**Hand-over after the customer visit: ride-on robot dinosaur scooter**

The customer is a toy company that sells ride-ons through toy shops and assembles them in its own hall. It wants a foot-to-floor robot dinosaur scooter: the child sits astride, holds on with both hands and pushes along with its feet. The eyes light up and it roars at the press of a button. Volume is 30,000 a year.

**What it must do**
- Carry one rider of 25 kg. The seat must take a 750 N proof load.
- Take a 90 N rearward pull on one handle. A straight outward pull of 90 N must not take off any part that a child can grasp.
- Go forwards, sideways and round on the spot, steered by the child's feet alone.
- Stay upright on a 10° slope, facing any way, with the rider's feet up. Take the rider's centre of mass as 150 mm above the seat.
- Have a tail that sways by itself, its tip turning at least 45° to each side.
- Run light and sound from 4.5 V of shop-bought AA cells (LR6, 14.5 x 50.5 mm at most), at 0.9 W, for 8 hours of play. The cells may be reached only with a tool.

**Limits**
- At most 1,150 mm long, 420 mm wide and 620 mm high.
- Seat no higher than 370 mm at its lowest point.
- At most 4.5 kg, because a parent carries it.
- Used on hard, dry floors. It may spend the winter in a garage at −10 °C and must survive knocks there.

**Cost and assembly**
- The customer aims at 25 euros ex works, tools apart.
- Its benches have hand screwdrivers and small presses, but no welding equipment. Returned toys are opened and repaired on the same benches.

How it is made, and by whom, is open.

# The design

x runs from nose to tail, z is the height above the floor, and "left" is the child's left.

**What the rider does to the toy**

1. **Load cases.** The seat's hollow is at x 485, 328 mm high. The 750 N proof load acts there and passes through saddle, torso, hips, legs and feet to the floor. The other cases are 90 N on a handle, 90 N outward on anything a child can grasp, and a rider with both feet up on a slope.

**Steering without a steering gear**

2. **Four swivel casters, two in each foot.** Fixed wheels with a steered neck would need a pivot and bearings, and still couldn't go sideways. Bought casters bring their own pivot and bearing: 40 mm polyurethane wheel, ball race, 8 x 22 mm stem, rated at 25 kg. The swivels stand at x 287 and 596. Under proof load, with the wheels swung 14 mm forward, the rear pair carries 750 × (485 − 273)/309 = 515 N, or 257 N each. That is 5 % over the 245 N rating, for a short static test. The rating is for rolling, where a 25 kg rider puts 84 N on each; whether they stand the overload is to be asked of their maker and tested; if they don't, the rear pair must be a stronger type. The heel spurs start 14 mm behind the wheels' reach, which leaves room for a finger.

3. **Track against leg spread.** The feet are about 410 mm wide over the claws. With each leg 15 mm closer in, the child's legs would spread less, but the wheels, turned inward, would stand only 81 mm from the middle at the seat. The rider would tip at atan(81/478) = 9.6°, short of the 10° slope. Rear casters 10 mm further forward would leave atan(87/478) = 10.3° backward, with no real margin. So each leg reaches in to the torso with a hip pad that stands 42 mm from the leg's seam.

**A body that can be opened again**

4. **Injection-moulded shells, split along the body and limbs.** Blow moulding has cheaper tools, but can't form the inner bosses, ribs and battery pocket. At 30,000 a year the moulds pay. Every shell then needs draft, even walls (2 to 3 mm) and a clear pull.

5. **Impact-grade PP for the shells.** It stays tough in the cold and serves the cost aim. It is also light, which matters because a parent carries the toy: about 2.8 kg of plastic in PP would be 2.8 × 1.05/0.90 = 3.3 kg in ABS. The trim discs and cheek grilles are ABS, the eye lenses clear PC.

6. **Screws and snaps.** There is no welding, and repair needs joints that open. Thread-forming screws, 69 in four sizes, hold the shells, lenses, speaker and board; the discs snap in. The elbow's seat is 3 mm thick like the legs', as the arm's 2.5 mm wall would leave the shared disc 0.6 mm loose. Body screws enter from the right and limb screws from the inner side, so the body's left side shows no heads and each limb's outer face at most one.

**Getting 750 N from saddle to floor**

7. **Saddle.** Its 3 mm skin stands on four cross ribs that rest on the torso's deck, so the two screws at the rear only hold it down. A tongue on the torso holds the front.

8. **Hips.** Screws into plastic would carry the rider on their threads. Instead one M8 x 200 bolt runs through both legs and the torso. Its washers lie in deep cups, 19 mm inward of each leg's seam; at 4 mm the bolt would have to be at least 227 mm long, which isn't a stock length. PP creeps under a tight bolt, so the washers land on a steel tube, 12 x 1.5 mm and 183 mm long. The plastic between them measures 184 mm and is squeezed by 1/184 = 0.5 %, however hard the bolt is turned. At 8 N m the bolt pulls 8/(0.2 × 0.008) = 5,000 N, which is at most 5,000/49.5 = 101 MPa in the tube.

9. **Hip keys.** The load acts 65 mm behind the bolt, so each leg sees 375 × 0.065 = 24 N m. Four 13 mm keys at 20.5 mm radius take it: 24.375/(4 × 0.0205) = 297 N each. With a quarter of the 375 N on top, that is at most 391 N, or 391/(13 × 2.5) = 12 MPa on the torso's 2.5 mm wall.

10. **Feet as separate pieces.** The legs are moulded sideways, but the caster sockets need a vertical pull. Two lugs on each foot are screwed between the leg's shells, and two cross keys take a sideways knock on the toes. Cross ribs and diagonals under the foot resist twist from the trailing wheels.

**Handles that stand 148 mm out**

11. **One steel tube through the neck.** Handles moulded onto the neck would make its tools about 150 mm deep instead of some 50. A 16 x 1 mm tube, 208 mm long, carries two-part grips. With 90 N at the grip's tip, the weakest section is at the screw hole 52 mm from the middle: 90 × 96 × 7.3/617 = 102 MPa, against 235 MPa yield. A cross pin in the neck's seam locates the tube.

**A tail that sways 54° without a wide gap**

12. **Seven small hinges.** One hinge at the root with the same swing would need a gap of 37 × tan 54° = 51 mm at the flank. Four joints of 7.5° and three of 8° need 5 mm or less each. Each segment's nose nests in the one ahead on two pegs, and the rims are the stops. Nothing drives it.

**Cells, light and roar**

13. **Pocket in the right flank.** Under the seat, each change of cells would mean unscrewing the part that carries the child. The pocket takes three AA cells behind a door with a tongue and one captive M3 screw. At 0.2 A, 8 hours need 1.6 Ah, which alkaline cells can give.

14. **Wiring.** The main switch sits in the same flank and the board on the pocket's back, with a 0.5 A resettable fuse and a diode against reversed cells. One eight-lead harness runs through notched ribs and up the neck to eyes, speaker and button. The board's sockets have two and eight ways, so the plugs can't be swapped.

**Making**
- Injection moulding: 53 pieces in 43 shapes. Side cores are needed only for the saddle, crest, both rows of teeth and the feet. The moulder flame-treats the battery door, as ink doesn't hold on bare PP, and prints the warning on it.
- Grip tube and hip tube: sawn steel, zinc plated; the grip tube is drilled in a jig.
- Board: etched and soldered.
- Bought: casters, M8 bolt, washers and lock nut, screws, cross pin, insert, screw keeper, contacts, switch, button, speaker, lamps, leads, cells.

**Assembly**
1. Press the casters into the feet; close each leg round its foot.
2. Close each arm round its hand. Snap the discs into elbows, knees and ankles.
3. Close the neck round the pinned tube; screw on the grips.
4. Fit lenses, lamps, grilles and speaker; close the skull round neck, teeth, crest and button.
5. Link the tail from tip to root.
6. Fit switch, contacts and board in the right torso half. Lay head and tail in the left half, plug in the harness and close.
7. Screw on the arms. Add legs, hip tube, bolt and nut, then snap on the hip discs.
8. Slide the saddle forward onto its tongue and screw it from below. Fit cells and door.

For service, the saddle comes off with two screws. The legs come off once the hip discs are pried out and the bolt is drawn. The discs' hooks have square catches, so new discs may be needed.

**Check against the brief**
- *Size:* met; about 1,000 long, 410 wide, 554 high.
- *Seat height:* met, 328 mm.
- *Mass:* met by estimate, 3.6 kg; to be weighed.
- *25 kg rider, 750 N proof:* to be tested, above all the rear casters, the hip pads and the shins.
- *90 N on a handle:* met in the tube; the neck and grips are to be tested.
- *90 N outward on graspable parts:* to be tested.
- *Steering by feet:* met as drawn; whether a child pushes well astride the 410 mm stance is to be tested.
- *10° slope:* met by the sum only for a rider right over the seat's hollow; to be tested on a sample. With the casters turned inward the wheels stand 96 mm from the middle at the seat: atan(96/478) = 11.4° for the rider alone. Backward it is atan(97/478) = 11.5°, which allows the rider to sit only 97 − 478 × tan 10° = 13 mm further back. The saddle doesn't prevent more, so a shape that keeps the child forward, or rear casters further back, must be worked out before release. The heel spurs touch only after about 14° of tilt, so I don't count on them.
- *Tail:* range met as drawn, 54° each way; how freely it sways, and that the new rims and stops still allow 45°, is to be tested.
- *4.5 V, 0.9 W, 8 hours:* to be tested on real cells.
- *Tool for the cells:* met; the door opens only once its M3 screw is undone.
- *Customer's benches and repair:* met for the shells, where nothing is welded; missed for the rest until the customer agrees to more tools. The hip bolt needs a torque wrench and its nut a socket wrench, both with sockets that reach 56 mm down into the cups; the leads need a soldering iron and the lamps a hot-melt gun. The benches have none of these; will the customer buy them?
- *Knocks at −10 °C:* to be tested.
- *Cost:* not costed. PP, bought casters and an undriven tail serve it; whether they bring it down to 25 euros has to be reckoned before release.

Other weak spots:
- There are no brakes: with the rider's feet up, the toy rolls down a slope. The child brakes with its feet, as on any foot-to-floor toy; a warning printed on the battery door, where parents fit the cells, tells them that the toy has no brakes and must be kept off slopes. The warning isn't in the model yet, and the customer has still to say whether it is enough.
- The tail's widest flank gap opens from 5 to nearly 10 mm at full swing, so a small finger could be pinched. This is missed: rims that overlap, so that no finger fits between them at any angle, and stops further inside have still to be worked out.
- The tail is no handle: 90 N down on its tip puts 90 × 385/59 = 587 N on a root peg, about 21 MPa on its 2.3 mm shelf. This load belongs in the tests too; a shelf that gives way must be made thicker.

Still to do:
1. Work out the tail's overlapping rims and inner stops, and a saddle that keeps the child forward or rear casters further back. The model that follows has none of these; release waits for them.
2. Test a sample on the slope, under the load on the tail's tip and on every point that the check leaves to be tested, and reckon the cost, also before release.
3. Settle the tools and the warning with the customer; this can run alongside.

design.py (build123d, millimetres) builds the pieces and their assembly, and ends with product, the parts list, where each made piece names the folder of its shop programs. Its other words: bodies: what moves as one, the first standing still; joins: how the copies of a body hold; joints: a tree, each at 0 in the pose drawn; stops: copies that meet at the end of a range; rolls: how it runs on the floor; cables: drawn only; order: each copy with the way it comes from, and how far; show: about six seconds of the product at work; along: threaded on before the wire is fixed; seat: steadied by a rider; carries: the load of its use; yearly: how many are made in a year; spec: the ratings, loads, sizes and flows of such a product; drives: what moves each axis; tools: tool points with their payload. Part 1 of 3:

FILE: design.py
"""Ride-on robot dinosaur: moulded shells on four free casters. The child pushes it along with its feet; three cells feed the eyes and the roar."""

import math
from collections import namedtuple
from functools import cache
from itertools import combinations

from build123d import *


# ---------------------------------------------------------------- sizes
# x runs from the nose to the tail, z up; the left side is toward -y.
# Side shells are drawn lying down: their corners are (x, z, distance from the seam).

WALL, STRONG_WALL, THIN_WALL, RIB = 2.5, 3.0, 2.0, 1.8
DRAFT, EDGE, PLAY = 2.5, 1.2, 0.3
LINE_W, LINE_DEEP = 1.6, 0.6  # the panel lines in the armour

Screw = namedtuple("Screw", "d length pilot boss well floor clear")
BIG, SMALL = Screw(4.2, 19, 3.2, 8.0, 9.0, 3.0, 4.6), Screw(2.9, 13, 2.2, 5.8, 6.4, 2.0, 3.3)
SHORT_SCREW, SHOULDER_SCREW = 9.5, 38  # lengths
# A screw across a seam: where, which, how far into the left half boss and well meet, and the tab that they clamp
Fix = namedtuple("Fix", "at screw meet tab", defaults=(0, 0))

# Round trim: a disc snaps into a socket
DISC_D, GRILLE_D, DISC_HIGH, SOCKET_RIM, HOOK_W, HOOK_T, BARB = 43, 55, 5.5, 4.2, 8, 1.3, 0.6
SPOKES, GRILLE_SLOTS, GRILLE_HOLES = 20, 24, 12
CHEEK_HOOKS, ELBOW_HOOKS, HIP_HOOKS, KNEE_HOOKS = 30, 95, 65, 60  # how each disc's hooks are turned
BUTTON_D, BUTTON_FLATS, BUTTON_BEZEL, BUTTON_DEEP = 16, 14, 20, 16

SKULL = dict(
    snout=((30, 494, 0), (36, 493, 14), (112, 501, 19), (112, 486, 28), (112, 450, 31), (15, 440, 17), (13, 468, 15), (40, 478, 27), (42, 441, 33)),
    nose=((25, 497, 0), (29, 498, 21), (5, 469, 0), (8, 469, 24), (6, 438, 0), (8, 438, 26), (42, 482, 32), (27, 459, 36), (24, 439, 33), (44, 497, 22)),
    nostril=((14, 462, 17), (29, 460, 35), (47, 444, 38), (47, 437, 37), (15, 437, 21), (26, 437, 33)),
    bridge=((35, 497, 16), (108, 504, 22), (108, 487, 32), (41, 481, 31)),
    ridge=((43, 501, 0), (46, 503, 11), (100, 506, 14), (100, 495, 22), (45, 494, 15)),
    forehead=((76, 503, 12), (110, 519, 13), (112, 498, 27), (80, 495, 19)),
    lip=((0, 436, 0), (2, 436, 29), (5, 444, 0), (7, 445, 26), (21, 433, 37), (48, 431, 40), (48, 441, 39), (66, 433, 40), (106, 445, 38), (106, 454, 36), (2, 434, 0)),
    crown=((106, 516, 14), (121, 533, 14), (175, 542, 14), (197, 523, 14), (131, 519, 42), (165, 524, 42), (195, 509, 38), (104, 498, 26), (114, 455, 30), (200, 450, 44)),
    brow=((102, 495, 33), (124, 461, 50), (187, 486, 50), (163, 527, 47), (131, 522, 49), (166, 510, 54), (133, 509, 53), (150, 481, 55)),
    cheek=((102, 451, 35), (122, 458, 50), (182, 480, 54), (178, 437, 55), (147, 429, 52), (123, 437, 43), (104, 446, 35), (152, 453, 56)),
    ear=((160, 522, 45), (195, 517, 44), (213, 506, 41), (210, 497, 42), (184, 487, 48)),
    back=((188, 524, 12), (231, 518, 10), (238, 487, 14), (227, 513, 22), (233, 484, 28), (183, 488, 41), (188, 514, 34)),
    cheek_plate=((180, 481, 51), (203, 491, 43), (251, 473, 30), (255, 464, 31), (244, 466, 44), (228, 420, 50), (235, 418, 44), (220, 391, 45), (176, 436, 53)),
    fin=((230, 489, 7), (262, 485, 4.5), (269, 479, 4.5), (251, 456, 7), (234, 468, 11)),
    jaw_plate=((127, 404, 55), (146, 431, 49), (176, 441, 50), (213, 403, 53), (188, 388, 59), (183, 378, 53), (131, 397, 52), (135, 406, 58)),
    jaw_angle=((208, 367, 45), (221, 391, 46), (186, 371, 45), (204, 400, 51), (168, 400, 48)),
    jaw=((66, 361, 22), (118, 367, 28), (146, 372, 35), (192, 372, 43), (152, 402, 47), (120, 385, 42), (68, 366, 26)),
    chin=((65, 359, 15), (78, 349, 22), (93, 346, 27), (108, 352, 28), (120, 367, 30), (72, 364, 25), (112, 373, 36), (92, 357, 32)),
    jaw_lip=((53, 364, 0), (57, 371, 31), (56, 362, 34), (55, 359, 0), (62, 359, 31), (93, 379, 40), (93, 367, 43), (56, 369, 0)),
    jaw_side=((86, 375, 38), (86, 365, 41), (106, 385, 44), (115, 376, 48), (130, 400, 48), (141, 394, 51)),
)
# Where two blocks meet inside the skull, the core runs through: (outline, height)
SKULL_RELIEFS = ((((100, 446.5), (122, 446.5), (122, 486), (100, 486)), 25), (((149, 429), (178, 434), (178, 442), (148, 435)), 46), (((192, 484), (218, 482), (218, 490), (192, 492)), 27),
                 (((202, 406), (207, 402), (209.5, 401.8), (212, 404.5), (205, 412)), 44), (((170, 380), (185, 374.2), (189, 374), (189, 381), (172, 387)), 38), (((70, 360.5), (87, 360.5), (87, 367), (70, 367)), 21),
                 (((76, 362), (88, 361), (88, 367.5), (76, 366)), 24.2), (((166, 513), (175, 500), (179, 502), (170, 515)), 43), (((175, 449), (181, 449), (182, 463), (176, 463)), 51.5),
                 (((104, 495), (109, 495), (109, 501), (104, 501)), 21.5), (((198, 486.5), (208, 486.5), (208, 490.5), (198, 490.5)), 31.4))
EYE_SOCKET = ((108, 495, 34), (134, 508, 46), (162, 510, 50), (150, 492, 50), (135, 481, 48))
EYE = ((118, 496), (125, 501.5), (136, 505), (150, 505.5), (148, 497), (138, 487.5), (127, 489))
EYE_MIDDLE, LENS_FOOT, LENS_TOP = (137, 497), 32, 51
EYE_SCREWS, LENS_TAB = ((135, 477), (135, 513)), 10  # each lens is screwed down by a tab below and a tab above it
EAR_HOLLOW = ((176, 514, 44), (194, 512, 42), (204, 504, 41), (202, 500, 42), (188, 496, 45))
CHEEK, CHEEK_SEAT = (204, 439), 55
SPEAKER_D, SPEAKER_EARS, SPEAKER_FACE = 40, 23, CHEEK_SEAT - WALL - 9
CROWN_BUTTON, CROWN_SLOPE = (151, 538.7), 9.5
CREST = ((73, 503), (94, 527), (113, 545), (129, 554), (133, 551), (137, 532))
CREST_HALF, CREST_FOOT, CREST_PIN = 7.5, 478, (112, 488)  # its foot is pinned inside the skull
TAB, TAB_OFF = 3, 9  # the teeth hang on tabs, left of the seam
UPPER_GUM, UPPER_TILT = (10, 437), 5
UPPER_PLATE = ((0, 15), (3.5, 27), (22, 32), (60, 32), (101, 29))  # (along the mouth, half width)
UPPER_TEETH = ((5, 8, 85, 11, 16), (8, 21.5, 55, 10, 15), (26, 27, 10, 15, 24), (51, 27.5, 0, 15, 25), (73, 26.5, 0, 14, 17), (92, 25, 0, 12, 12))  # along, out, turn, width, length
GUM_RIBS, GUM_RIB_OUT, GUM_RIB_DEEP = (15.5, 38.5, 62.5, 83), 26, 12  # ribs on the lip, between the fangs, hold the upper plate's edges against a pull
LOWER_GUM, LOWER_TILT = (64, 368), 19
LOWER_PLATE = ((0, 23), (6, 27), (34, 35), (80, 41))
LOWER_TEETH = ((3, 5.5, 90, 13, 22), (3, 16.5, 90, 13, 24), (9.5, 24.4, 24, 14, 23), (25, 29.2, 16, 21, 25), (44, 33.1, 8, 21, 27), (59, 35.2, 8, 13, 26), (71, 36.8, 8, 15, 28))
UPPER_TAB, LOWER_TAB = ((34, 456), (86, 460)), ((92, 363), (128, 379))
NECK_PINS = ((206, 386), (238, 445))
CREST_FIX = Fix(CREST_PIN, SMALL, 19)
SKULL_FIXES = (*(Fix(at, SMALL, TAB_OFF, TAB) for at in UPPER_TAB + LOWER_TAB), CREST_FIX, Fix((176, 527), BIG), Fix((222, 503), BIG), Fix(NECK_PINS[0], BIG, 20), Fix(NECK_PINS[1], BIG, 12.5))

# Neck
NECK = dict(
    lower=((234, 281, 26), (247, 292, 38), (291, 330, 38), (318, 354, 14), (291, 396, 14), (262, 373, 38), (223, 343, 38), (209, 332, 26)),
    plate=((210, 367, 41), (241, 315, 41), (276, 338, 41), (250, 382, 41)),
    upper_fin=((250, 444, 7), (288, 441, 4.5), (299, 433, 4.5), (282, 400, 7), (272, 397, 8), (260, 418, 11)),
    lower_fin=((284, 390, 7), (318, 391, 4.5), (327, 383, 4.5), (309, 354, 7), (294, 370, 11)),
)
NECK_TOP = ((214, 324, 25), (228, 336, 36), (266, 367, 35), (271, 360, 33), (295, 381, 11), (288, 393, 11), (247, 460, 10), (232, 462, 20), (224, 440, 30), (194, 394, 33), (186, 378, 25))
NECK_SPIGOT = ((259, 262, 20), (268, 269, 27), (306, 296, 27), (321, 308, 12), (297, 350, 12), (281, 338, 27), (247, 310, 27), (238, 302, 20))
NECK_STUDS = (((233, 367), 19), ((256, 337), 22))
NECK_EYELET = (260, 321)
THROAT = ((231, 286), (195, 360))
THROAT_RIBS = (*[38.8] * 6, None, *[35.8] * 3, 0)  # from below: how far each wraps round the neck's side; one is left out where the two blocks meet
COLLAR_RIB = ((236, 274), 39.8)
COLLAR_PINS = ((266, 281), (303, 310))
NECK_WAYS, WAY_D = (((294, 278), (282, 296)), ((224, 422), (202, 434))), 20  # the head's plug passes through them
NECK_FIXES = (Fix((222, 340), SMALL, 10), Fix((288, 356), BIG), Fix((228, 404), SMALL, 10))

# Grips, on a steel tube 16 x 1: corners are (outward, up, from the seam)
GRIP_AT, GRIP_ROOT, GRIP_D, TUBE_D, TUBE_HALF = (259, 404), 38, 28, 16, 104
GRIP_RINGS, GRIP_SCREWS = (88, 94, 100), (52, 76)
TUBE_WALL, TUBE_HOLE, CROSS_PIN_D, CROSS_PIN = 1, 6.5, 4, 24
GRIP_SEAT = TUBE_D / 2 + PLAY  # where the halves meet at the screws
KNOB_RIM = ((107, 13, 2), (114, 21, 2), (148, 13, 2))
KNOB_FRONT, KNOB_REAR = ((107, 0, 14), (117, 0, 24), (147, 0, 15)), ((107, 9, 11), (115, 14, 22), (147, 8, 13))

# Torso: rows of (x, belly, back, half width)
TORSO = ((210, 276, 302, 11), (219, 254, 322, 26), (233, 233, 334, 38), (251, 209, 340, 48), (276, 185, 342, 56), (305, 164, 340, 62), (340, 149, 334, 66), (385, 140, 326, 69),
         (430, 136, 321, 67), (500, 134, 316, 62), (560, 137, 301, 52), (600, 142, 266, 42), (620, 145, 247, 37))
TORSO_FULL = 2.4
SHELF = ((190, 248, -10), (350, 341, -10), (190, 226, 80), (350, 319, 80), (190, 370, -10), (350, 370, -10))
COLLAR = ((236, 276, 26), (249, 287, 39), (293, 325, 39), (321, 349, 14), (340, 328, 18), (345, 318, 20), (306, 292, 43), (260, 262, 40), (246, 252, 26))
SHOULDER_ARCS = ((((270, 272), (286, 281), (307, 287), (328, 281), (341, 258)), 6), (((282, 261), (305, 276), (326, 272), (337, 252)), 4))
SHOULDER_SLASHES = (((273, 273), (268, 262)), ((279, 276), (274, 263)))
GIRTH = ((366, 345), (379, 345), (374, 280), (363, 230), (362, 190), (348, 190), (351, 232), (361, 280))
WAIST = (467, 478)
KEEL = ((226, 243), (268, 191))
SEAM_LUGS, LUG_HIGH = ((224, 240), (251, 204), (329, 150), (513, 132), (605, 140), (334, 342)), 4.5
LUG_WEBS = (((316, 161), (325, 149.5), (331, 147), (342, 151)), ((502, 136.5), (510, 130), (516, 130), (524, 137)), ((594, 143.5), (602, 138), (608, 138), (615, 146)),
            ((321, 347), (333, 347), (339, 341), (339, 328)))
KEY_TURNS = (45, 135, 225, 315)  # four hollow keys round the hip bolt and each shoulder screw take the limb's moment
HIP_PAD, HIP_PAD_D, HIP_KEY_R, HIP_KEY_D = 69, 62, 20.5, 13
# The hip bolt is tightened to 8 N m, at which its washers land on a steel tube 12 x 1.5. Legs and torso are drawn free: they give by the squeeze, 0.5 per cent
SPACER_D, SPACER_WALL, HIP_SQUEEZE, SLEEVE_D = 12, 1.5, 1, 17
BOLT_D, BOLT_L, WASHER_D, WASHER_T = 8, 200, 24, 2
SHOULDER_PAD, SHOULDER_KEY_R, SHOULDER_KEY_D = 66, 13, 9
DECK, DECK_FRONT, DECK_DRAFT = 286, 400, 3
SADDLE_LUG, SADDLE_SCREW_Y = (580, 268), 58
HARNESS_Z, HARNESS_H, HARNESS_CLIP = 248, 44.5, 345  # the head's harness lies in two notched ribs of the left half
TORSO_FIXES = (*(Fix(at, BIG, 12) for at in COLLAR_PINS), Fix((262, 224), BIG, 14), Fix((322, 175), BIG, 10), Fix((395, 156), BIG, 10), Fix((546, 153), BIG, 4),
               Fix((588, 161), BIG, 8), Fix((563, 268), BIG, 16), Fix((455, 262), BIG, 26), Fix((362, 313), BIG, 10))

# A flat panel on the right flank has the main switch, and a pocket for three AA cells (LR6) behind a screwed door
PANEL, PANEL_H, POWER_AT, POWER_HOLE = (488, 591, 184, 242), 48, (498, 215), (12.9, 19.2)
CELL_D, CELL_L, CELL_PITCH = 14.3, 50.3, 15.6
POCKET_AT, POCKET_L, POCKET_DEEP = (553, 213), 56.8, 15.4
DOOR, DOOR_TONGUE, DOOR_SCREW, DOOR_SCREW_L = (-39.5, 31, 26), (3.5, 10), -34.5, 8  # from the pocket's middle: front, rear and half width; the tongue's reach and half width
DOOR_SEAT = PANEL_H - WALL - THIN_WALL - 0.2
POCKET_FLOOR = DOOR_SEAT - POCKET_DEEP
INSERT_D, INSERT_L, KEEPER_D, KEEPER_T, KEEPER_ROOM = 4, 4, 6, 0.5, 1.2
# The contact plates stand in slots at the pocket's ends: (which end, which row, how many cells). The lips keep a reversed cell off its stud
CONTACTS = ((-1, -1, 1), (1, -0.5, 2), (-1, 0.5, 2), (1, 1, 1))
CONTACT_W, CONTACT_T, CONTACT_STUD, CONTACT_SLOT, CONTACT_LIP, TAG_W, TAG_L = 12, 0.4, 1.2, 1, 1.5, 2.5, 7
# The board is screwed to the pocket's back. Its sockets, JST PH: pin 1 from its middle (rearward, down), pitch, pins
BOARD_SIZE, BOARD_T, BOARD_CORNER, BOARD_SCREWS, BOARD_H = (50, 38), 1.6, 2, 21, POCKET_FLOOR - WALL - 9
PLUGS = dict(battery=(-19, 13, 2, 2), head=(-19, -14, 2, 8))

# Saddle: rows of (x, half width, top), and the edge of its skirt
SADDLE = ((384, 76, 334), (396, 75, 332), (430, 74, 329), (485, 72, 328), (540, 73, 331), (580, 77, 338), (606, 81, 345))
SADDLE_ROLL = ((586, 74, 335), (593, 77, 340), (599, 82, 351), (607, 85, 356), (615, 82, 351), (620, 75, 338))
SADDLE_FOOT, SADDLE_FULL = 232, 2.6
SKIRT = ((380, 292), (387, 277), (395, 268), (415, 272), (432, 284), (438, 263), (456, 251), (501, 246), (569, 242), (586, 246), (600, 254), (610, 265), (615, 269))
SADDLE_RIBS = (412, 465, 505, 556)
TONGUE_Z, TONGUE_T, TONGUE_HALF, TONGUE_REACH = 294, 4, 18, 5  # the torso's tongue, which holds the saddle's first rib down

# Legs, about their seam
LEG_Y = 111
HIP, KNEE, ANKLE = (420, 200), (476, 147), (457, 91)
HIP_SEAT, KNEE_SEAT, ANKLE_SEAT, INNER_DEPTH = 37, 24, 37.5, 0.64
THIGH = ((357, 193), (372, 169), (402, 153), (432, 157), (454, 175), (465, 200), (462, 226), (448, 248), (425, 262), (395, 258), (369, 232))
SHIELD = ((352, 188), (348, 210), (355, 243), (368, 267), (383, 278), (392, 264), (392, 238), (382, 210), (366, 190))
SHIELD_RIM = ((349, 186), (365, 198), (378, 218), (385, 244), (385, 266), (380, 283))
SHIELD_BARS = tuple(((344, z + 2), (368 + 2 * k, z - 5)) for k, z in enumerate(range(216, 244, 8)))
PLATE = ((379, 255), (391, 264), (410, 271), (429, 283), (436, 266), (429, 247), (408, 238), (386, 240))
PLATE_RIM = ((388, 243), (408, 242), (424, 250), (431, 266), (429, 284))
PLATE_ZIGZAG = ((391, 252), (395, 258), (399, 255), (403, 261), (407, 258), (412, 264))
THIGH_VENTS, THIGH_VENT_R = (8, 34, 60), 33  # angles and radius about the hip
THIGH_RIDGE = ((428, 247), (440, 241), (452, 227), (459, 205), (456, 187))
TASSET_SCALE = ((371, 186), (382, 198), (393, 193), (400, 180), (388, 178))
TASSET_LINES = (((366, 185), (382, 171), (404, 158)), ((386, 168.6), (389, 174)), ((399, 161), (402, 166)))
SHIN_RIDGE = ((432, 165), (446, 152))
LEG = dict(
    tasset=((356, 188, 14), (377, 168, 21), (402, 151, 22), (436, 163, 28), (396, 171, 34), (387, 194, 34), (372, 203, 23)),
    shin=((406, 156, 15), (406, 167, 15), (418, 134, 19), (428, 127, 19), (464, 127, 21), (456, 134, 24), (470, 168, 21), (456, 173, 24), (430, 177, 25)),
    spur=((460, 180, 14), (505, 192, 7), (512, 178, 16), (498, 164, 21), (470, 162, 25), (450, 165, 22)),
)
ANKLE_BLOCK = ((421, 139, 8), (426, 139, 21), (401, 76, 15), (408, 76, 31), (407, 100, 15), (495, 118, 18), (502, 92, 29), (502, 76, 31), (484, 138, 18), (434, 114, 32), (484, 114, 32))
ANKLE_PLATE = ((414, 76, 37), (423, 63, 37.5), (436, 55, 37.5), (453, 52, 37.5), (469, 55, 37.5), (483, 63, 37.5), (498, 87, 36), (492, 113, 31), (434, 115, 32), (441, 111, 37.5), (480, 110, 37.5), (490, 86, 37.5))
FOOT_TOP, FOOT_HALF, LUG_T = 80, 33, 4
ANKLE_SCREWS = ((431, 110), (483, 110))
ANKLE_KEYS, ANKLE_KEY_HALF, ANKLE_KEY_HIGH = (417.5, 497), 27.8, 6  # two cross keys on the foot fit between the ankle's side walls, and take a sideways knock on the toes
SHIN_RIBS = (((427, 126), (422, 183)), ((446, 124), (441, 208)))  # both shells' ribs meet, and run unbroken from the ankle into the thigh
LEG_FIXES = (*(Fix(at, BIG, 0, LUG_T) for at in ANKLE_SCREWS), Fix(KNEE, BIG), Fix((434.5, 150), BIG), Fix((378, 186), BIG), Fix((412, 256), BIG), Fix((368, 240), SMALL))

# Arms, about their seam
ARM_Y = 71
SHOULDER, SHOULDER_TOP, ELBOW, ELBOW_SEAT = (306, 234), 22.5, (293, 166), 18
UPPER_ARM = ((307, 267), (286, 256), (274, 228), (273, 192), (285, 160), (312, 158), (325, 188), (335, 234), (328, 257))
WRIST, WRIST_Z = 238, (180, 203)
FOREARM = ((WRIST, 210, 9), (WRIST, 202, 17), (WRIST, 180, 17), (WRIST, 173, 9), (284, 203, 10), (284, 193, 18), (278, 163, 18), (276, 154, 10))
FOREARM_LINE = ((241, 184), (259, 177), (263, 171))
ARM_FIXES = (Fix((271, 186), SMALL), Fix(ELBOW, SMALL))

# Hand and foot, about their middles: corners are (x, y, z)
CLAWS = (-34, 0, 34)
HAND = dict(
    back=((186, 28, 214), (197, 21, 221), (226, 11, 206), (226, 15, 198), (200, 27, 204), (186, 24, 218)),
    cuff=((218, 11, 214), (235, 11, 211), (217, 18, 205), (235, 18, 202)),
)
HAND_EDGE = ((138, 206), (188, 208), (199, 185), (213, 177), (235.6, 174), (236, WRIST_Z[0]), (270, WRIST_Z[0]))
SOLE = ((215, 30), (619, 42), (621, 68), (632, 64), (641, 52), (644, 20), (664, 20))
TOE_OUT, TOE_PIVOT = 0.04, 453  # the foot's middle line crosses the leg's seam there, and runs inward by this much for each mm toward the heel
FOOT = dict(
    instep=((248, 17, 61), (280, 37, 63), (412, 31, 75), (412, 10, 78), (290, 0, 68)),
    flank=((378, 60, 58), (378, 40, 66), (412, 32, 66), (412, 47, 54), (450, 34, 44), (464, 32, 42)),
    toe=((266, 7, 83), (266, 19, 60), (298, 9, 78), (298, 20, 62), (412, 10, 79), (412, 22, 72)),
    shank=((496, 26, 79), (496, 31.5, 74), (558, 23, 85), (558, 28, 80)),
    heel=((552, 22, 83), (552, 27, 79), (602, 21, 104), (602, 27, 98), (619, 19, 94), (619, 25, 88)),
    spur=((596, 14, 100), (610, 18, 98), (646, 10, 105), (656, 8, 102), (658, 14, 94), (640, 19, 94)),
)
SIDE_TOE = dict(
    web=((277, 70, 60), (281.5, 26, 62), (340, 66, 61), (382, 56, 62), (412, 34, 68), (412, 18, 75)),
    knuckle=((300, 70, 77), (303, 64, 77), (312, 78, 58), (298, 54, 60), (318, 64, 72), (318, 76, 58), (316, 50, 60)),
    joint=((312, 66, 73), (314, 59, 73), (314, 76, 58), (312, 51, 61), (341, 62, 70), (341, 55, 70), (342, 73, 58), (338, 46, 62)),
    ridge=((334, 61, 69), (334, 55, 69), (336, 71, 57), (332, 47, 62), (378, 52, 71), (384, 61, 59), (412, 29, 78), (410, 22, 78), (412, 36, 62), (404, 16, 72)),
)
MIDDLE_CLAW = ((219, 0), (226, 11), (246, 19), (270, 20), (280, 0), (270, -20), (246, -19), (226, -11))
SIDE_CLAW = ((264, 82), (275, 85), (296, 83), (312, 77), (312, 62), (298, 53), (281, 63), (268, 75))
TOE_SCALES, SIDE_SCALE = (274, 302, 330, 358, 384), ((366, 46), (375, 60))
CLAW_BAND, BAND_PROUD = 49, 0.7  # claws and knuckles stand on an upright band
HEEL_CREASE = ((580, 40), (607, 71), (619, 86))
FOOT_RIBS, FOOT_RIB_Z = (328, 380, 431, 483, 534), 42  # cross ribs under the foot, with a diagonal between each two

CASTER_D, CASTER_W, CASTER_TRAIL, CASTER_HIGH, STEM_D, STEM_L = 40, 15, 14, 51, 8, 22
STEM_SEAT = STEM_D - 0.1
CASTER_X, CASTER_TURN = (287, 596), dict(front_left=195, front_right=155, rear_left=200, rear_right=0)

# Tail: a station at each gap, (x, bottom, top, half width); how far each joint swings, and how far it stands to the left
TAIL = ((628, 143, 246, 37), (684, 139, 233, 34), (741, 135, 216, 30), (796, 131, 201, 26), (840, 127, 185, 22), (875, 125, 172, 19), (908, 122, 163, 16))
TAIL_SWING, TAIL_POSE = (7.5, 7.5, 7.5, 7.5, 8, 8, 8), (7, 7, 7, 7, 7, 5, 4)
PIVOTS, PEGS, PEG_L, NOSE_SHARE = (615, 671, 729, 785, 829.5, 865, 898.5), (12, 12, 11, 10, 9, 9, 8), 4.5, 0.56  # x of each hinge, and its pegs
TAIL_MARK = ((0.42, 0.72), (0.38, 0.58), (0.45, 0.56), (0.42, 0.44))  # on each flank, in shares of the segment's length and height
CONE = ((906, 139, 15), (915, 137, 19.5), (928, 135, 22), (955, 131, 15.5), (986, 126.5, 5.6), (1000, 124.5, 1.4))  # rows of (x, middle, radius)

# ---------------------------------------------------------------- shapes that the mouldings are built from
# Every moulding is drawn with its pull along Z. `wall` gives the same shape that much smaller: the room inside it.

ADD, CUT, KEEP = Mode.ADD, Mode.SUBTRACT, Mode.INTERSECT
FLOOR, SKY, FAR = -7, 400, 1500


def tan(angle):
    return math.tan(math.radians(angle))


def polar(radius, angle, about=(0, 0)):
    return about[0] + radius * math.cos(math.radians(angle)), about[1] + radius * math.sin(math.radians(angle))


def both(points):
    """Corners on one side of the plane y = 0, and their twins."""
    return tuple(dict.fromkeys([*points, *((x, -y, z) for x, y, z in points)]))


def dot(a, b):
    return a[0] * b[0] + a[1] * b[1] + a[2] * b[2]


def minus(a, b):
    return a[0] - b[0], a[1] - b[1], a[2] - b[2]


def cross(a, b):
    return a[1] * b[2] - a[2] * b[1], a[2] * b[0] - a[0] * b[2], a[0] * b[1] - a[1] * b[0]


def unit(a):
    length = math.sqrt(dot(a, a))
    return a[0] / length, a[1] / length, a[2] / length


def solid_of(loops):
    solid = Solid(Shell([Face(Wire.make_polygon(loop)) for loop in loops]))
    return solid if solid.volume > 0 else Solid(solid.wrapped.Complemented())


def trimmed(planes):
    """The face that is left of each plane (normal, distance) when all the others have trimmed it."""
    loops = {}
    for n, d in planes:
        u = unit(cross(n, (1, 0, 0) if abs(n[0]) < 0.8 else (0, 1, 0)))
        v = cross(n, u)
        loop = [tuple(n[k] * d + 2 * FAR * (a * u[k] + b * v[k]) for k in range(3)) for a, b in ((1, 1), (-1, 1), (-1, -1), (1, -1))]
        for m, e in planes:
            if (m, e) != (n, d):
                kept = []
                for p, q in zip(loop, loop[1:] + loop[:1]):
                    s, t = dot(m, p) - e, dot(m, q) - e
                    kept += [p] * (s <= 0)
                    if s * t < 0:
                        kept.append(tuple(a + (b - a) * s / (s - t) for a, b in zip(p, q)))
                loop = kept
        loop = [p for p, q in zip(loop, loop[1:] + loop[:1]) if math.dist(p, q) > 1e-7]
        if len(loop) > 2:
            loops[n, d] = loop
    return loops


@cache
def facet_planes(corners, draft):
    """The facets that span the corners, and drafted sides that fall from their outline."""
    normals = []
    for a, b, c in combinations(corners, 3):
        n = cross(minus(b, a), minus(c, a))
        if abs(n[2]) > 1e-6:
            n = unit(n if n[2] > 0 else (-n[0], -n[1], -n[2]))
            if n[2] > 1.5 * tan(draft) and all(dot(n, minus(p, a)) < 1e-6 for p in corners):
                normals.append((-math.sqrt(dot(*[cross(minus(b, a), minus(c, a))] * 2)), n))
    normals = [n for _, n in sorted(normals)]
    for a, b in combinations(corners, 2):
        for way in (1, -1) * (a[:2] != b[:2]):
            out = unit((way * (b[1] - a[1]), way * (a[0] - b[0]), 0))
            if all(dot(out, minus(p, a)) < 1e-6 for p in corners):
                normals.append(unit((out[0], out[1], tan(draft))))
    kept = []
    for n in normals:
        if all(dot(n, m) < math.cos(math.radians(4)) for m in kept):
            kept.append(n)
    return [(n, max(dot(n, p) for p in corners)) for n in kept]


def facets(corners, wall=0, edge=EDGE, draft=DRAFT, floor=FLOOR):
    """An armour block: flat facets over its corners, drafted sides down to the floor, and its outer edges broken."""
    planes = [(n, d - wall) for n, d in facet_planes(tuple(corners), draft)]
    base = [((0, 0, -1), -floor)]
    if edge and wall <= 0:
        loops = trimmed(planes + base)
        for a, b in combinations([p for p in planes if p in loops], 2):
            shared = [p for p in loops[a] if abs(dot(b[0], p) - b[1]) < 1e-6]
            if len(shared) == 2 and math.dist(*shared) > 4 * edge and dot(a[0], b[0]) < math.cos(math.radians(24)):
                n = unit(tuple(u + v for u, v in zip(a[0], b[0])))
                planes.append((n, dot(n, shared[0]) - edge * math.sqrt(1 - dot(n, a[0]) ** 2)))
    return solid_of(trimmed(planes + base).values())


def dent(corners, wall=0, draft=12):
    """A hollow whose floor spans the corners and whose sides open upward; `wall` makes it larger."""
    planes = [((n[0], n[1], -n[2]), d + wall) for n, d in facet_planes(tuple((x, y, -z) for x, y, z in corners), draft)]
    return solid_of(trimmed(planes + [((0, 0, 1), max(z for _, _, z in corners) + 30)]).values())


def inset(outline, by):
    """An outline with its sides moved inward."""
    way = math.copysign(1, sum(p[0] * q[1] - q[0] * p[1] for p, q in zip(outline, [*outline[1:], outline[0]])))
    moved = []
    for o, p, q in zip([outline[-1], *outline], outline, [*outline[1:], outline[0]]):
        a, b = unit((o[1] - p[1], p[0] - o[0], 0)), unit((p[1] - q[1], q[0] - p[0], 0))
        moved.append(tuple(p[k] + way * by * (a[k] + b[k]) / (1 + dot(a, b)) for k in (0, 1)))
    return moved


def slab(outline, z0, z1, draft=0, wall=0):
    """An outline at z0, drawn to z1; with draft it narrows on the way."""
    rings = [[(*p, z) for p in inset(outline, wall + abs(z - z0) * tan(draft))] for z in (z0, z1)]
    sides = [[rings[0][k - 1], rings[0][k], rings[1][k], rings[1][k - 1]] for k in range(len(outline))]
    return solid_of([*rings, *sides])


def rect(x0, x1, y0, y1):
    return (x0, y0), (x1, y0), (x1, y1), (x0, y1)


def strip(a, b, width):
    """The outline of a rib from a to b."""
    n = unit((a[1] - b[1], b[0] - a[0], 0))
    return tuple((p[0] + s * n[0] * width / 2, p[1] + s * n[1] * width / 2) for p, s in ((a, 1), (a, -1), (b, -1), (b, 1)))


def stroke(line, width):
    """The outline of a stroke along a broken line."""
    normals = [unit((a[1] - b[1], b[0] - a[0], 0)) for a, b in zip(line, line[1:])]
    mitres = [[(a[k] + b[k]) / (1 + dot(a, b)) * width / 2 for k in (0, 1)] for a, b in zip([normals[0], *normals], [*normals, normals[-1]])]
    return (*((p[0] + m[0], p[1] + m[1]) for p, m in zip(line, mitres)), *((p[0] - m[0], p[1] - m[1]) for p, m in zip(line[::-1], mitres[::-1])))


def rounded(outline, by):
    """A smooth ring through an outline's corners, moved inward."""
    ring = Edge.make_spline([Vector(*p) for p in outline], periodic=True)
    return Wire([Edge.make_spline([Vector(*p) for p in inset([tuple(ring @ (k / 24))[:2] for k in range(24)], by)], periodic=True, parameters=list(range(25)))])


def band(line, width):
    """The outline of a curved band that tapers to its ends."""
    curve = Edge.make_spline([Vector(*p) for p in line])
    steps = [(curve @ (k / 6), (curve % (k / 6)).rotate(Axis.Z, 90) * width / 2 * (0.45 + 0.55 * math.sin(math.pi * k / 6))) for k in range(7)]
    left, right = [p + n for p, n in steps], [p - n for p, n in steps]
    return Face(Wire([Edge.make_spline(left), Edge.make_line(left[-1], right[-1]), Edge.make_spline(right[::-1]), Edge.make_line(right[0], left[0])]))


def post(at, d, z0, z1, draft=0):
    """A round boss, pin or hole, d across at z0; with draft it narrows toward z1."""
    plane = Plane((*at, z0), (1, 0, 0), (0, 0, 1 if z1 > z0 else -1))
    length = abs(z1 - z0)
    return Solid.make_cone(d / 2, d / 2 - length * tan(draft), length, plane) if draft else Solid.make_cylinder(d / 2, length, plane)


def rod(a, b, d, draft=0):
    """The same between any two points; one that lies in a seam stands a hair proud of it."""
    way = Vector(b) - Vector(a)
    plane = Plane(Vector(a) + Vector(0, 0, 0.02 * (a[2] == b[2] == 0)), way.cross(Vector(0.3, 0.5, 0.8)), way)
    return Solid.make_cone(d / 2, d / 2 - way.length * tan(draft), way.length, plane) if draft else Solid.make_cylinder(d / 2, way.length, plane)


def stud(at, d, z, high, deep=12):
    """A domed rivet head, d across and `high` above z, on a stalk that reaches `deep` down."""
    r = d / 2
    edges = [Edge.make_three_point_arc((0, 0, z + high), (r * 0.7, 0, z + high * 0.66), (r, 0, z)), *Wire.make_polygon([(r, 0, z), (r + deep * tan(3), 0, z - deep), (0, 0, z - deep), (0, 0, z + high)], close=False).edges()]
    return Pos(*at) * Solid.revolve(Face(Wire(edges)), 360, Axis.Z)


def dome(outline, apex, top, wall=0, full=2.4, flat=0.12, floor=FLOOR):
    """A smooth cushion over a rounded outline, highest over its apex. full: 2 is an ellipse, more is squarer."""
    ring = Edge.make_spline([Vector(*p) for p in outline], periodic=True)
    points = inset([tuple(ring @ (k / 24))[:2] for k in range(24)], wall)
    wires = []
    for k in range(9):
        turn = math.pi / 2 * k / 8
        reach = (abs(math.cos(turn)) ** full + math.sin(turn) ** full) ** (-1 / full)
        rise = math.sin(turn) * reach
        size = flat + (1 - flat) * (math.cos(turn) * reach * (1 - 0.07 * rise))
        z = floor + (top - wall - floor) * (0.97 * rise + 0.03 * k / 8)
        wires.append(Wire([Edge.make_spline([Vector(apex[0] + (x - apex[0]) * size, apex[1] + (y - apex[1]) * size, z) for x, y in points], periodic=True, parameters=list(range(25)))]))
    return Solid.make_loft(wires)


def arch(x, y0, y1, z0, z1, full):
    """A section across X: an arch from y0 to y1 that stands on z0 and reaches z1, with draft at its feet."""
    half, high = (y1 - y0) / 2, z1 - z0
    points = []
    for k in range(15):
        turn = math.pi * k / 14
        reach = (abs(math.cos(turn)) ** full + abs(math.sin(turn)) ** full) ** (-1 / full)
        rise = abs(math.sin(turn)) * reach
        points.append(Vector(x, y0 + half + (half - 0.06 * high * rise) * math.cos(turn) * reach, z0 + high * rise))
    ways = [Vector(0, -0.06 * high, way * high) * (math.pi / 14) for way in (1, -1)]
    return Wire([Edge.make_spline(points, ways, parameters=list(range(15)), scale=False), Edge.make_line(points[-1], points[0])])


def barrel(rows, full, wall=0, floor=FLOOR, steps=22):
    """A smooth half body along X through rows (x, y0, y1, top), closed flat at both ends."""
    first, last = rows[0][0] + wall, rows[-1][0] - wall
    slopes = []
    for a, b, c in zip([rows[0], *rows], rows, [*rows[1:], rows[-1]]):
        rates = [[(v - u) / (q[0] - p[0]) for u, v in zip(p, q)] for p, q in ((a, b), (b, c)) if p != q]
        slopes.append([2 * p * q / (p + q) if p * q > 0 else 0 for p, q in zip(rates[0], rates[-1])])
    wires = []
    for i in range(steps):
        x = first + (last - first) * (0.5 * i / (steps - 1) + 0.25 - 0.25 * math.cos(math.pi * i / (steps - 1)))
        k = max([0, *(j for j in range(len(rows) - 1) if rows[j][0] <= x)])
        h = rows[k + 1][0] - rows[k][0]
        at = lambda t: [(1 + 2 * t) * (1 - t) ** 2 * a + t * (1 - t) ** 2 * h * p + t * t * (3 - 2 * t) * b + t * t * (t - 1) * h * q for a, b, p, q in zip(rows[k], rows[k + 1], slopes[k], slopes[k + 1])]
        row, ahead = at((x - rows[k][0]) / h), at((x + 0.1 - rows[k][0]) / h)
        thick = [wall * math.hypot(1, (v - u) / 0.1) for u, v in zip(row, ahead)]
        wires.append(arch(x, row[1] + thick[1], row[2] - thick[2], floor, row[3] - thick[3], full))
    return Solid.make_loft(wires)


def under(line):
    """All that lies below a line of (x, z), drawn across Y: the core's side of a stepped parting."""
    curve = [(line[0][0] - 200, line[0][1]), *line, (line[-1][0] + 200, line[-1][1]), (line[-1][0] + 200, -SKY), (line[0][0] - 200, -SKY)]
    return Solid.extrude(Face(Wire.make_polygon([(x, -SKY, z) for x, z in curve])), (0, 2 * SKY, 0))


def level(z=0):
    """The core's side of a flat parting."""
    return Solid.make_box(2 * FAR, 2 * FAR, SKY, Plane((-FAR, -FAR, z - SKY)))


def height(shape, at):
    """How high a shape is over a point."""
    return max(p.Z for p, _ in shape.find_intersection_points(Axis((*at, 0), (0, 0, 1))))


# ---------------------------------------------------------------- mouldings
# skin: the outer body, which the cavity forms. room: what the core takes out of it. below: the core's side of the parting.
# holes: what the cavity's steel takes out. tongues: what reaches past the parting into the core. slides: (side core, its pull).

Form = namedtuple("Form", "skin room below holes tongues slides", defaults=((), (), ()))


def moulded(form, mirrored=None):
    with BuildPart() as piece:
        add(form.skin)
        add([form.below], mode=CUT)
        if form.room:
            add(form.room, mode=CUT)
        if form.tongues:
            add(list(form.tongues))
        if form.holes or form.slides:
            add([*form.holes, *(core for core, _ in form.slides)], mode=CUT)
        if mirrored:
            mirror(about=mirrored, mode=Mode.REPLACE)
    return piece.part


def screw_boss(room, at, screw, end):
    """A boss that reaches from the wall to `end`, and its pilot hole."""
    roof = min(height(room, polar(screw.pilot / 2, a, at)) for a in (10, 130, 250))
    return post(at, screw.boss, end, roof + 25, -0.6), post(at, screw.pilot + 0.1, end - 1, min(roof, end + 10.5 * screw.pilot), 0.55)


def seam(room, fixes, left):
    """The screws across a seam: bosses with pilot holes in the left half; in the right one, wells with a socket that locates each boss.
    Gives what stands in the room, what the core bores, what the cavity bores, and what reaches past the seam."""
    stands, bores, holes, tongues = [], [], [], []
    for at, screw, meet, tab in fixes:
        if left:
            boss, pilot = screw_boss(room, at, screw, meet + tab / 2)
            stands.append(boss)
            bores.append(pilot)
        else:
            end, outside = tab / 2 - meet, screw.well + 3.4
            stands.append(post(at, outside, end, 90, -0.6))
            holes += [post(at, screw.well, end + screw.floor, 95, -0.6), post(at, screw.clear, end - 0.5, end + screw.floor + 1)]
            if not tab:
                tongues.append(post(at, outside - 3 * tan(0.6), end - 1.5, 0.5, -0.6) - post(at, screw.boss + 0.5, end, end - 2))
            elif end < 0:
                tongues.append(post(at, outside, end, 0.5, -0.6))
    return stands, bores, holes, tongues


def pin_hole(fix, left, z):
    """How wide a hole must be for the boss or the well of that screw to pass at z."""
    return (fix.screw.boss + 2 * (z - fix.meet) * tan(0.6) if left else fix.screw.well + 3.4 + 2 * (z + fix.meet) * tan(0.6)) + PLAY


def socket(at, d, seat, wall):
    """The raised ring round a disc, and the recess that the disc lies in."""
    return post(at, d + 2 * SOCKET_RIM - 2 * wall, seat + 4.5 - wall, FLOOR, -DRAFT), post(at, d + 2 * PLAY + 2 * wall, seat - wall, seat + 30, -1)


def hook_slots(at, d, seat, turn=0):
    ring = post((0, 0), d + PLAY, seat - 4, seat + 1) - post((0, 0), d - 5.5, seat - 5, seat + 2)
    return list((Pos(*at) * Rot(0, 0, turn) * (ring & slab(rect(-d, d, -HOOK_W / 2 - PLAY, HOOK_W / 2 + PLAY), seat - 5, seat + 2))).solids())


def rib(a, b, z0=FLOOR, z1=95, thick=RIB):
    """A rib whose free edge is at z0."""
    return slab(strip(a, b, thick - 0.4), z0, z1, -0.55)


# ---------------------------------------------------------------- head

SIDE = Location(Plane.XZ)  # stands a side shell up: its Z points to the left
LIE = SIDE.inverse()
UPPER_MOUTH = Pos(UPPER_GUM[0], 0, UPPER_GUM[1]) * Rot(0, -UPPER_TILT, 0) * Rot(180, 0, 0)
LOWER_MOUTH = Pos(LOWER_GUM[0], 0, LOWER_GUM[1]) * Rot(0, -LOWER_TILT, 0)
CROWN = Pos(CROWN_BUTTON[0], 0, CROWN_BUTTON[1]) * Rot(0, -CROWN_SLOPE, 0)


def plan(half):
    return (*((x, -y) for x, y in half), *half[::-1])


@cache
def skull_shape(wall):
    ring, recess = socket(CHEEK, GRILLE_D, CHEEK_SEAT, wall)
    with BuildPart() as shape:
        add([ring, *(facets(corners, wall) for corners in SKULL.values())])
        add([recess, dent(EYE_SOCKET, wall, 25), dent(EAR_HOLLOW, wall, 30)], mode=CUT)
    return shape.part


@cache
def skull_form(left):
    inside = skull_shape(WALL)
    stands, bores, holes, tongues = seam(inside, SKULL_FIXES, left)
    posts = [screw_boss(inside, at, SMALL, LENS_FOOT + THIN_WALL) for at in EYE_SCREWS]
    posts += [screw_boss(inside, polar(SPEAKER_EARS, a, CHEEK), SMALL, SPEAKER_FACE) for a in (120, 300) if left]
    gum = lambda along, down: tuple((LIE * UPPER_MOUTH * Pos(along, 0, down)).position)[:2]
    with BuildPart() as room:
        add([inside, *(slab(outline, high, FLOOR, -1) for outline, high in SKULL_RELIEFS)])
        add([facets(NECK_TOP, -PLAY, 0), facets(NECK["plate"], -PLAY, 0), facets(NECK["upper_fin"], -PLAY, 0)])  # the way in for the neck
        add(LIE * UPPER_MOUTH * slab(plan(UPPER_PLATE), -THIN_WALL - PLAY, 12, 0, -PLAY))  # windows for the teeth
        add(LIE * LOWER_MOUTH * slab(plan(LOWER_PLATE), -9, 29, 0, -PLAY) - slab(rect(40, 84, 340, 363), FLOOR, 60, -1))
        add(Solid.make_loft([Pos(0, 0, z) * rounded(EYE, by) for z, by in ((LENS_FOOT - 4, -2 * PLAY), (LENS_TOP + 8, 0))], ruled=True))  # the eye
        add(LIE * crest_shape(-PLAY))
        add(LIE * CROWN * (post((0, 0), BUTTON_D + PLAY, -8, 5) & slab(rect(-10, 10, -BUTTON_FLATS / 2, BUTTON_FLATS / 2), -9, 6, 0, -0.1)))
        add([rib(gum(along, PLAY), gum(along, GUM_RIB_DEEP), GUM_RIB_OUT, 45) for along in GUM_RIBS], mode=CUT)
        add(stands + [boss for boss, _ in posts], mode=CUT)
        add(bores + [pilot for _, pilot in posts])
    holes += [post(CHEEK, 30, CHEEK_SEAT - 4, CHEEK_SEAT + 1), *hook_slots(CHEEK, GRILLE_D, CHEEK_SEAT, CHEEK_HOOKS)]
    return Form(skull_shape(0), room.part, level(), holes, tongues)


def make_skull_left():
    return moulded(skull_form(True))


def make_skull_right():
    return moulded(skull_form(False), Plane.XY)


def crest_shape(wall):
    """A curved blade, thicker toward its foot."""
    edge = Edge.make_spline([Vector(x, -20, z - wall * 1.3) for x, z in CREST[:4]])
    rear = [(CREST[4][0] - wall, CREST[4][1] - wall), (CREST[5][0] - wall, CREST[5][1]), (CREST[5][0] + 1 - wall, CREST_FOOT - 5), (CREST[0][0] - 1, CREST_FOOT - 5)]
    side = Face(Wire([edge, *Wire.make_polygon([edge @ 1, *((x, -20, z) for x, z in rear), edge @ 0], close=False).edges()]))
    return Solid.extrude(side, (0, 40, 0)) & slab(rect(CREST[0][0] + 3, 150, -CREST_HALF - 1, CREST_HALF + 1), CREST_FOOT - 4, 560, 1.2, wall)


@cache
def crest_form():
    x, z = CREST_PIN
    slides = [(rod((x, way * 4, z), (x, way * 80, z), pin_hole(CREST_FIX, False, 8), -0.6), (0, way, 0)) for way in (1, -1)]
    return Form(crest_shape(0), crest_shape(THIN_WALL), level(CREST_FOOT), slides=slides)


def make_crest():
    return moulded(crest_form())


def tooth(along, out, turn, width, length, wall=0):
    """A blunt fang, hollow at its root."""
    deep = 7.5 if width > 11 else 6
    rings = [(-1 - wall, 1), (length * 0.4, 0.86), (length * 0.8, 0.5), (length, 0.26)] if not wall else [(-3, 1), (length * 0.4, 0.86)]
    wires = [Pos(along, out, z) * Rot(0, 0, math.copysign(turn, out)) * Wire([Edge.make_ellipse(width / 2 * k - wall, deep / 2 * max(k, 0.36) - wall)]) for z, k in rings]
    return Solid.make_loft(wires)


def gum_tab(frame, screws):
    """The tabs on the back of a row of teeth that the skull's screws clamp, and the side cores for their holes."""
    spots = [(frame.inverse() * Pos(x, -TAB_OFF, z)).position for x, z in screws]
    tabs = [slab(rect(p.X - 6, p.X + 6, p.Y - TAB / 2, p.Y + TAB / 2), -THIN_WALL + 0.5, p.Z - 4.5, 0.55, (p.Z + THIN_WALL) * tan(0.55)) for p in spots]
    return tabs, [(rod((p.X, p.Y - TAB, p.Z), (p.X, 120, p.Z), SMALL.clear, -0.6), (0, 1, 0)) for p in spots]


@cache
def upper_teeth_form():
    teeth = [(along, way * out, *rest) for along, out, *rest in UPPER_TEETH for way in (1, -1)]
    with BuildPart() as skin:
        add(slab(plan(UPPER_PLATE), -THIN_WALL - 1, 0))
        add([tooth(*t) for t in teeth])
    tabs, slides = gum_tab(UPPER_MOUTH, UPPER_TAB)
    return Form(skin.part, Compound([tooth(*t, 1.6) for t in teeth]), level(-THIN_WALL), (), tabs, slides)


def make_upper_teeth():
    return moulded(upper_teeth_form())


@cache
def lower_teeth_form():
    with BuildPart() as skin:
        add(slab(plan(LOWER_PLATE), -THIN_WALL - 1, 0))
        for along, out, turn, width, length in LOWER_TEETH:
            blade = both([(-width / 2, 1.5, length - 7), (width / 2, 1.5, length - 7), (-1.2, 0.9, length), (1.2, 0.9, length), (-width / 4, 1.2, length - 2.2), (width / 4, 1.2, length - 2.2)])
            add([Pos(along, way * out) * Rot(0, 0, way * turn) * facets(blade, 0, 0, 2.2, -1) for way in (1, -1)])
    tabs, slides = gum_tab(LOWER_MOUTH, LOWER_TAB)
    return Form(skin.part, None, level(-THIN_WALL), (), tabs, slides)


def make_lower_teeth():
    return moulded(lower_teeth_form())


@cache
def lens_form():
    (x, low), (_, high) = EYE_SCREWS
    with BuildPart() as skin:
        add(dome(EYE, EYE_MIDDLE, LENS_TOP, 0, 3.2, 0.2, LENS_FOOT - 1))
        add(slab(strip((x, low - LENS_TAB / 2), (x, high + LENS_TAB / 2), LENS_TAB), LENS_FOOT - 1, LENS_FOOT + THIN_WALL))
    with BuildPart() as room:
        add(dome(EYE, EYE_MIDDLE, LENS_TOP, 1.6, 3.2, 0.2, LENS_FOOT - 2))
        add(post(EYE_MIDDLE, 7.8, LENS_FOOT - 3, LENS_TOP, -0.6), mode=CUT)
        add(post(EYE_MIDDLE, 5.1, LENS_FOOT + 5.2, LENS_TOP - 3, 2))
        add(post(EYE_MIDDLE, 5.1, LENS_FOOT - 3, LENS_FOOT + 5.2))  # takes a 5 mm lamp and a drop of hot melt
    return Form(skin.part, room.part, level(LENS_FOOT), [post(at, SMALL.clear, LENS_FOOT - 0.5, LENS_FOOT + 4) for at in EYE_SCREWS])


def make_eye_lens_left():
    return moulded(lens_form())


def make_eye_lens_right():
    return moulded(lens_form(), Plane.XY)


# ---------------------------------------------------------------- discs

def disc_blank(d, catch, face, back):
    """A cap that stands on z = 0, with two hooks that catch under a floor `catch` thick. face and back: the (r, z) of its top and of its underside, from the rim inward."""
    r, crest = d / 2, -catch - 0.1
    with BuildPart() as skin:
        with BuildSketch(Plane.XZ):
            Polygon((0, crest - 3), (r + BARB, crest - 3), (r + BARB, crest), (r, crest), (r - 0.1, DISC_HIGH - 0.8), *face, align=None)
        revolve(axis=Axis.Z)
    with BuildPart() as room:
        with BuildSketch(Plane.XZ):
            Polygon((0, crest - 4), (r - HOOK_T, crest - 4), (r - HOOK_T - 0.15, back[0][1]), *back, align=None)
        revolve(axis=Axis.Z)
        for way in (1, -1):
            add(slab(rect(-d, d, way * HOOK_W / 2, way * d), crest - 4, 0, 0.6))
            add(slab(rect(-d, d, way * (HOOK_W / 2 - 0.05), way * (HOOK_W / 2 + 1.3)), -1, back[0][1] - 0.3))
    with BuildPart() as tips:
        with BuildSketch(Plane.XZ):
            Polygon((r - HOOK_T, crest - 0.4), (r + BARB, crest - 0.4), (r - 0.4, crest - 2.6), (r - HOOK_T + 0.1, crest - 2.6), align=None)
        revolve(axis=Axis.Z)
        add(slab(rect(-d, d, -HOOK_W / 2, HOOK_W / 2), crest - 4, 0), mode=KEEP)
    return skin.part, room.part, level(crest - 0.4), list(tips.solids())


@cache
def spoked_disc_form():
    r, h = DISC_D / 2, DISC_HIGH
    face = ((r - 0.8, h), (r - 2, h), (r - 2.3, h - 1), (13.3, h - 1), (13, h + 0.6), (11.2, h + 0.6), (11, h), (7, h), (6.4, h + 2.4), (0, h + 2.4))
    blank, room, below, tips = disc_blank(DISC_D, STRONG_WALL, face, ((r - 2, h - 2.6), (5, h - 2.6), (4.6, h - 1), (0, h - 1)))
    with BuildPart() as skin:
        add(blank)
        with BuildSketch(Plane.XY.offset(h - 1.2)):
            with PolarLocations(16.2, SPOKES):
                Rectangle(7, 2.2)
        extrude(amount=1.4)
        with BuildSketch(Plane.XY.offset(h + 0.8)):
            RegularPolygon(3.6, 6)
        extrude(amount=2, mode=CUT)
    return Form(skin.part, room, below, (), tips)


def make_spoked_disc():
    return moulded(spoked_disc_form())


@cache
def knee_disc_form():
    r, h = DISC_D / 2, DISC_HIGH
    face = ((r - 0.8, h), (r - 3.4, h), (r - 3.8, h - 0.8), (r - 5, h - 0.8), (r - 5.6, h + 0.6), (r - 8, h + 1), (0, h + 1))
    skin, room, below, tips = disc_blank(DISC_D, STRONG_WALL, face, ((r - 2, h - 2.6), (r - 7, h - 2.6), (r - 8, h - 1.2), (0, h - 1.2)))
    return Form(skin, room, below, (), tips)


def make_knee_disc():
    return moulded(knee_disc_form())


@cache
def grille_form():
    r, h = GRILLE_D / 2, DISC_HIGH
    face = ((r - 0.8, h), (18.4, h + 0.4), (18, h - 0.5), (16.6, h - 0.5), (16.2, h + 0.8), (0, h + 1.2))
    blank, room, below, tips = disc_blank(GRILLE_D, WALL, face, ((r - 2, h - 2.4), (15, h - 2.4), (14, h - 1.2), (0, h - 1.2)))
    with BuildPart() as skin:
        add(blank)
        with BuildSketch(Plane.XY.offset(h - 1)):
            with PolarLocations(22.6, GRILLE_SLOTS):
                SlotOverall(6, 2.4)
        extrude(amount=2, mode=CUT)
    holes = [post(polar(11.5, 360 / GRILLE_HOLES * k), 3.6, h - 2, h + 3) for k in range(GRILLE_HOLES)] + [post(at, 3, h - 2, h + 3) for at in ((0, 0), *(polar(4.8, 90 * k) for k in range(4)))]
    return Form(skin.part, room, below, holes, tips)


def make_cheek_grille():
    return moulded(grille_form())


# ---------------------------------------------------------------- neck and grips

def throat_rib(at, wrap):
    (x0, z0), (x1, z1) = THROAT
    bar = facets([(way * 2.7, y, z) for way in (1, -1) for y, z in ((1.9, 23), (-0.6, 27.5), (-16, wrap) if wrap else (-2.2, 28))], edge=0.7, draft=1)
    return Pos(*at) * Rot(0, 0, math.degrees(math.atan2(z1 - z0, x1 - x0))) * bar


@cache
def neck_shape(wall):
    with BuildPart() as shape:
        add([facets(corners, wall) for corners in (*NECK.values(), NECK_TOP, NECK_SPIGOT)])
        add(post(GRIP_AT, 37 - 2 * wall, GRIP_ROOT - wall, FLOOR, -DRAFT))
        add([stud(at, d - 2 * wall, 41.5 - wall * 1.2, d * 0.34) for at, d in NECK_STUDS])
        if not wall:
            (x0, z0), (x1, z1), steps = *THROAT, len(THROAT_RIBS) - 1
            add([throat_rib((x0 + (x1 - x0) * k / steps, z0 + (z1 - z0) * k / steps), wrap) for k, wrap in enumerate(THROAT_RIBS) if wrap is not None])
            add(post(NECK_EYELET, 11, 42.2, 37, -8))
            add(post(NECK_EYELET, 7, 40.8, 44) - post(NECK_EYELET, 3.6, 40, 45), mode=CUT)
    return shape.part

@cache
def neck_form(left):
    inside, (x, z) = neck_shape(WALL), GRIP_AT
    stands, bores, holes, tongues = seam(inside, NECK_FIXES, left)
    with BuildPart() as room:
        add(inside)
        add(stands + [post(GRIP_AT, TUBE_D + 5, FLOOR - 1, 50, -0.6)], mode=CUT)  # sleeve for the tube
        add(bores + [rod((x - CROSS_PIN / 2 - 0.2, z, 0), (x + CROSS_PIN / 2 + 0.2, z, 0), CROSS_PIN_D + 0.2), post(GRIP_AT, TUBE_D + 0.15, GRIP_ROOT + 1, FLOOR, -0.5)])
        add([rod((*a, 0), (*b, 0), WAY_D) for a, b in NECK_WAYS])  # ways for the harness
    pins = [fix for fix in SKULL_FIXES + TORSO_FIXES if fix.at in NECK_PINS + COLLAR_PINS]
    holes += [post(fix.at, pin_hole(fix, left, 30), 5, 60, -0.1) - inside for fix in pins]
    return Form(neck_shape(0), room.part, level(), holes, tongues)


def make_neck_left():
    return moulded(neck_form(True))


def make_neck_right():
    return moulded(neck_form(False), Plane.XY)


def grip_shape(wall, front):
    r, start = GRIP_D / 2 - wall, GRIP_ROOT + 0.1
    rings = [(x + dx, r + dr) for x in GRIP_RINGS for dx, dr in ((-2.2, 0), (-1.2, 1.1), (1.2, 1.1), (2.2, 0)) if not wall]
    with BuildPart() as shape:
        with BuildSketch(Plane.XZ.rotated((180, 0, 0))):
            Polygon((start - 2, 0), (start - 2, r + 1.5), (start + 5, r + 1.5), (start + 7, r), *rings, (113, r), (113, 0), align=None)
        revolve(axis=Axis.X)
        add(slab(rect(0, start, -30, 30), -20, 20, -1, 20 * tan(1) - wall), mode=CUT)
        add(facets(both(KNOB_RIM + (KNOB_FRONT if front else KNOB_REAR)), wall))
    return shape.part


@cache
def grip_form(front):
    inside, seat = grip_shape(WALL, front), GRIP_SEAT
    holes, tongues = [], []
    with BuildPart() as room:
        add(inside)
        add([rib((x, -20), (x, 20), thick=2.2) for x in (64, 98, TUBE_HALF + 1.8)], mode=CUT)  # two seats for the tube, and a wall that caps its end
        if not front:
            add([post((x, 0), SMALL.well + 3.4, 7, 20, -0.6) for x in GRIP_SCREWS], mode=CUT)
        add(rod((30, 0, 0), (TUBE_HALF + 0.5, 0, 0), TUBE_D + 0.1))
        for x in GRIP_SCREWS:
            if front:  # each boss passes through the tube
                add(post((x, 0), SMALL.boss, -seat, 20, -0.6), mode=CUT)
                pilot = post((x, 0), SMALL.pilot + 0.1, -seat - 1, seat, 0.55)
                add(pilot)
                tongues.append(post((x, 0), SMALL.boss, -seat, 0.5, -0.6) - pilot)
            else:
                add(post((x, 0), SMALL.boss + PLAY, 5, seat))
                holes += [post((x, 0), SMALL.well, seat + SMALL.floor, 20, -0.6), post((x, 0), SMALL.clear, seat - 0.5, 12)]
    return Form(grip_shape(0, front), room.part, level(), holes, tongues)


def make_grip_front():
    return moulded(grip_form(True))


def make_grip_rear():
    return moulded(grip_form(False))


def make_grip_tube():
    with BuildPart() as tube:
        with BuildSketch(Plane.XZ):
            Circle(TUBE_D / 2)
            Circle(TUBE_D / 2 - TUBE_WALL, mode=CUT)
        extrude(amount=TUBE_HALF, both=True)
        with BuildSketch(Plane.YZ):
            Circle(CROSS_PIN_D / 2 - 0.01)
            with Locations(*((way * y, 0) for y in GRIP_SCREWS for way in (1, -1))):
                Circle(TUBE_HOLE / 2)
        extrude(amount=TUBE_D, both=True, mode=CUT)
    return tube.part


# ---------------------------------------------------------------- tail

def tail_section(x, bottom, top, half, share=1):
    """Corners of the tail's section: a flat back, a steep flank, a chine with the stud, a flat belly."""
    mid, high = (bottom + top) / 2, (top - bottom) * share
    return [(x, mid + high * up, half * share * out) for up, out in ((0.48, 0.42), (-0.13, 1), (-0.42, 0.66), (-0.485, 0.4))]


def tail_gap(k):
    """Half the gap at the flanks, with which the rims meet at the end of the swing."""
    return TAIL[k][3] * tan(TAIL_SWING[k]) / 2


def tail_nose(k, wall=0):
    """The smaller end of a segment, which nests in the one ahead."""
    x, *section = TAIL[k]
    return facets([*tail_section(PIVOTS[k] - PEGS[k] / 2 - 1.5, *section, NOSE_SHARE), *tail_section(x + 11, *section, NOSE_SHARE)], wall, 0.8)


def nose_ends(k):
    """Heights of the nose's belly and back at the seam."""
    _, bottom, top, half = TAIL[k]
    mid, high, rise = (bottom + top) / 2, (top - bottom) * NOSE_SHARE, half * NOSE_SHARE * 0.41 * tan(DRAFT)
    return mid - 0.485 * high - rise, mid + 0.48 * high + rise


def tail_socket(k):
    """What takes the next nose: the window, two shelves, and their bearings for the pegs."""
    x, (low, high) = TAIL[k][0], nose_ends(k)
    shelves = [slab(rect(PIVOTS[k] - 1.1 * PEGS[k], x + 5, z, z + way * 2.3), FLOOR - 1, 60, -0.6, 0.1) for z, way in ((low - 0.1, -1), (high + 0.4, 1))]
    return tail_nose(k, -2.2), shelves, rod((PIVOTS[k], low - PEG_L - 0.3, 0), (PIVOTS[k], high + PEG_L + 0.3, 0), PEGS[k] + 0.5)
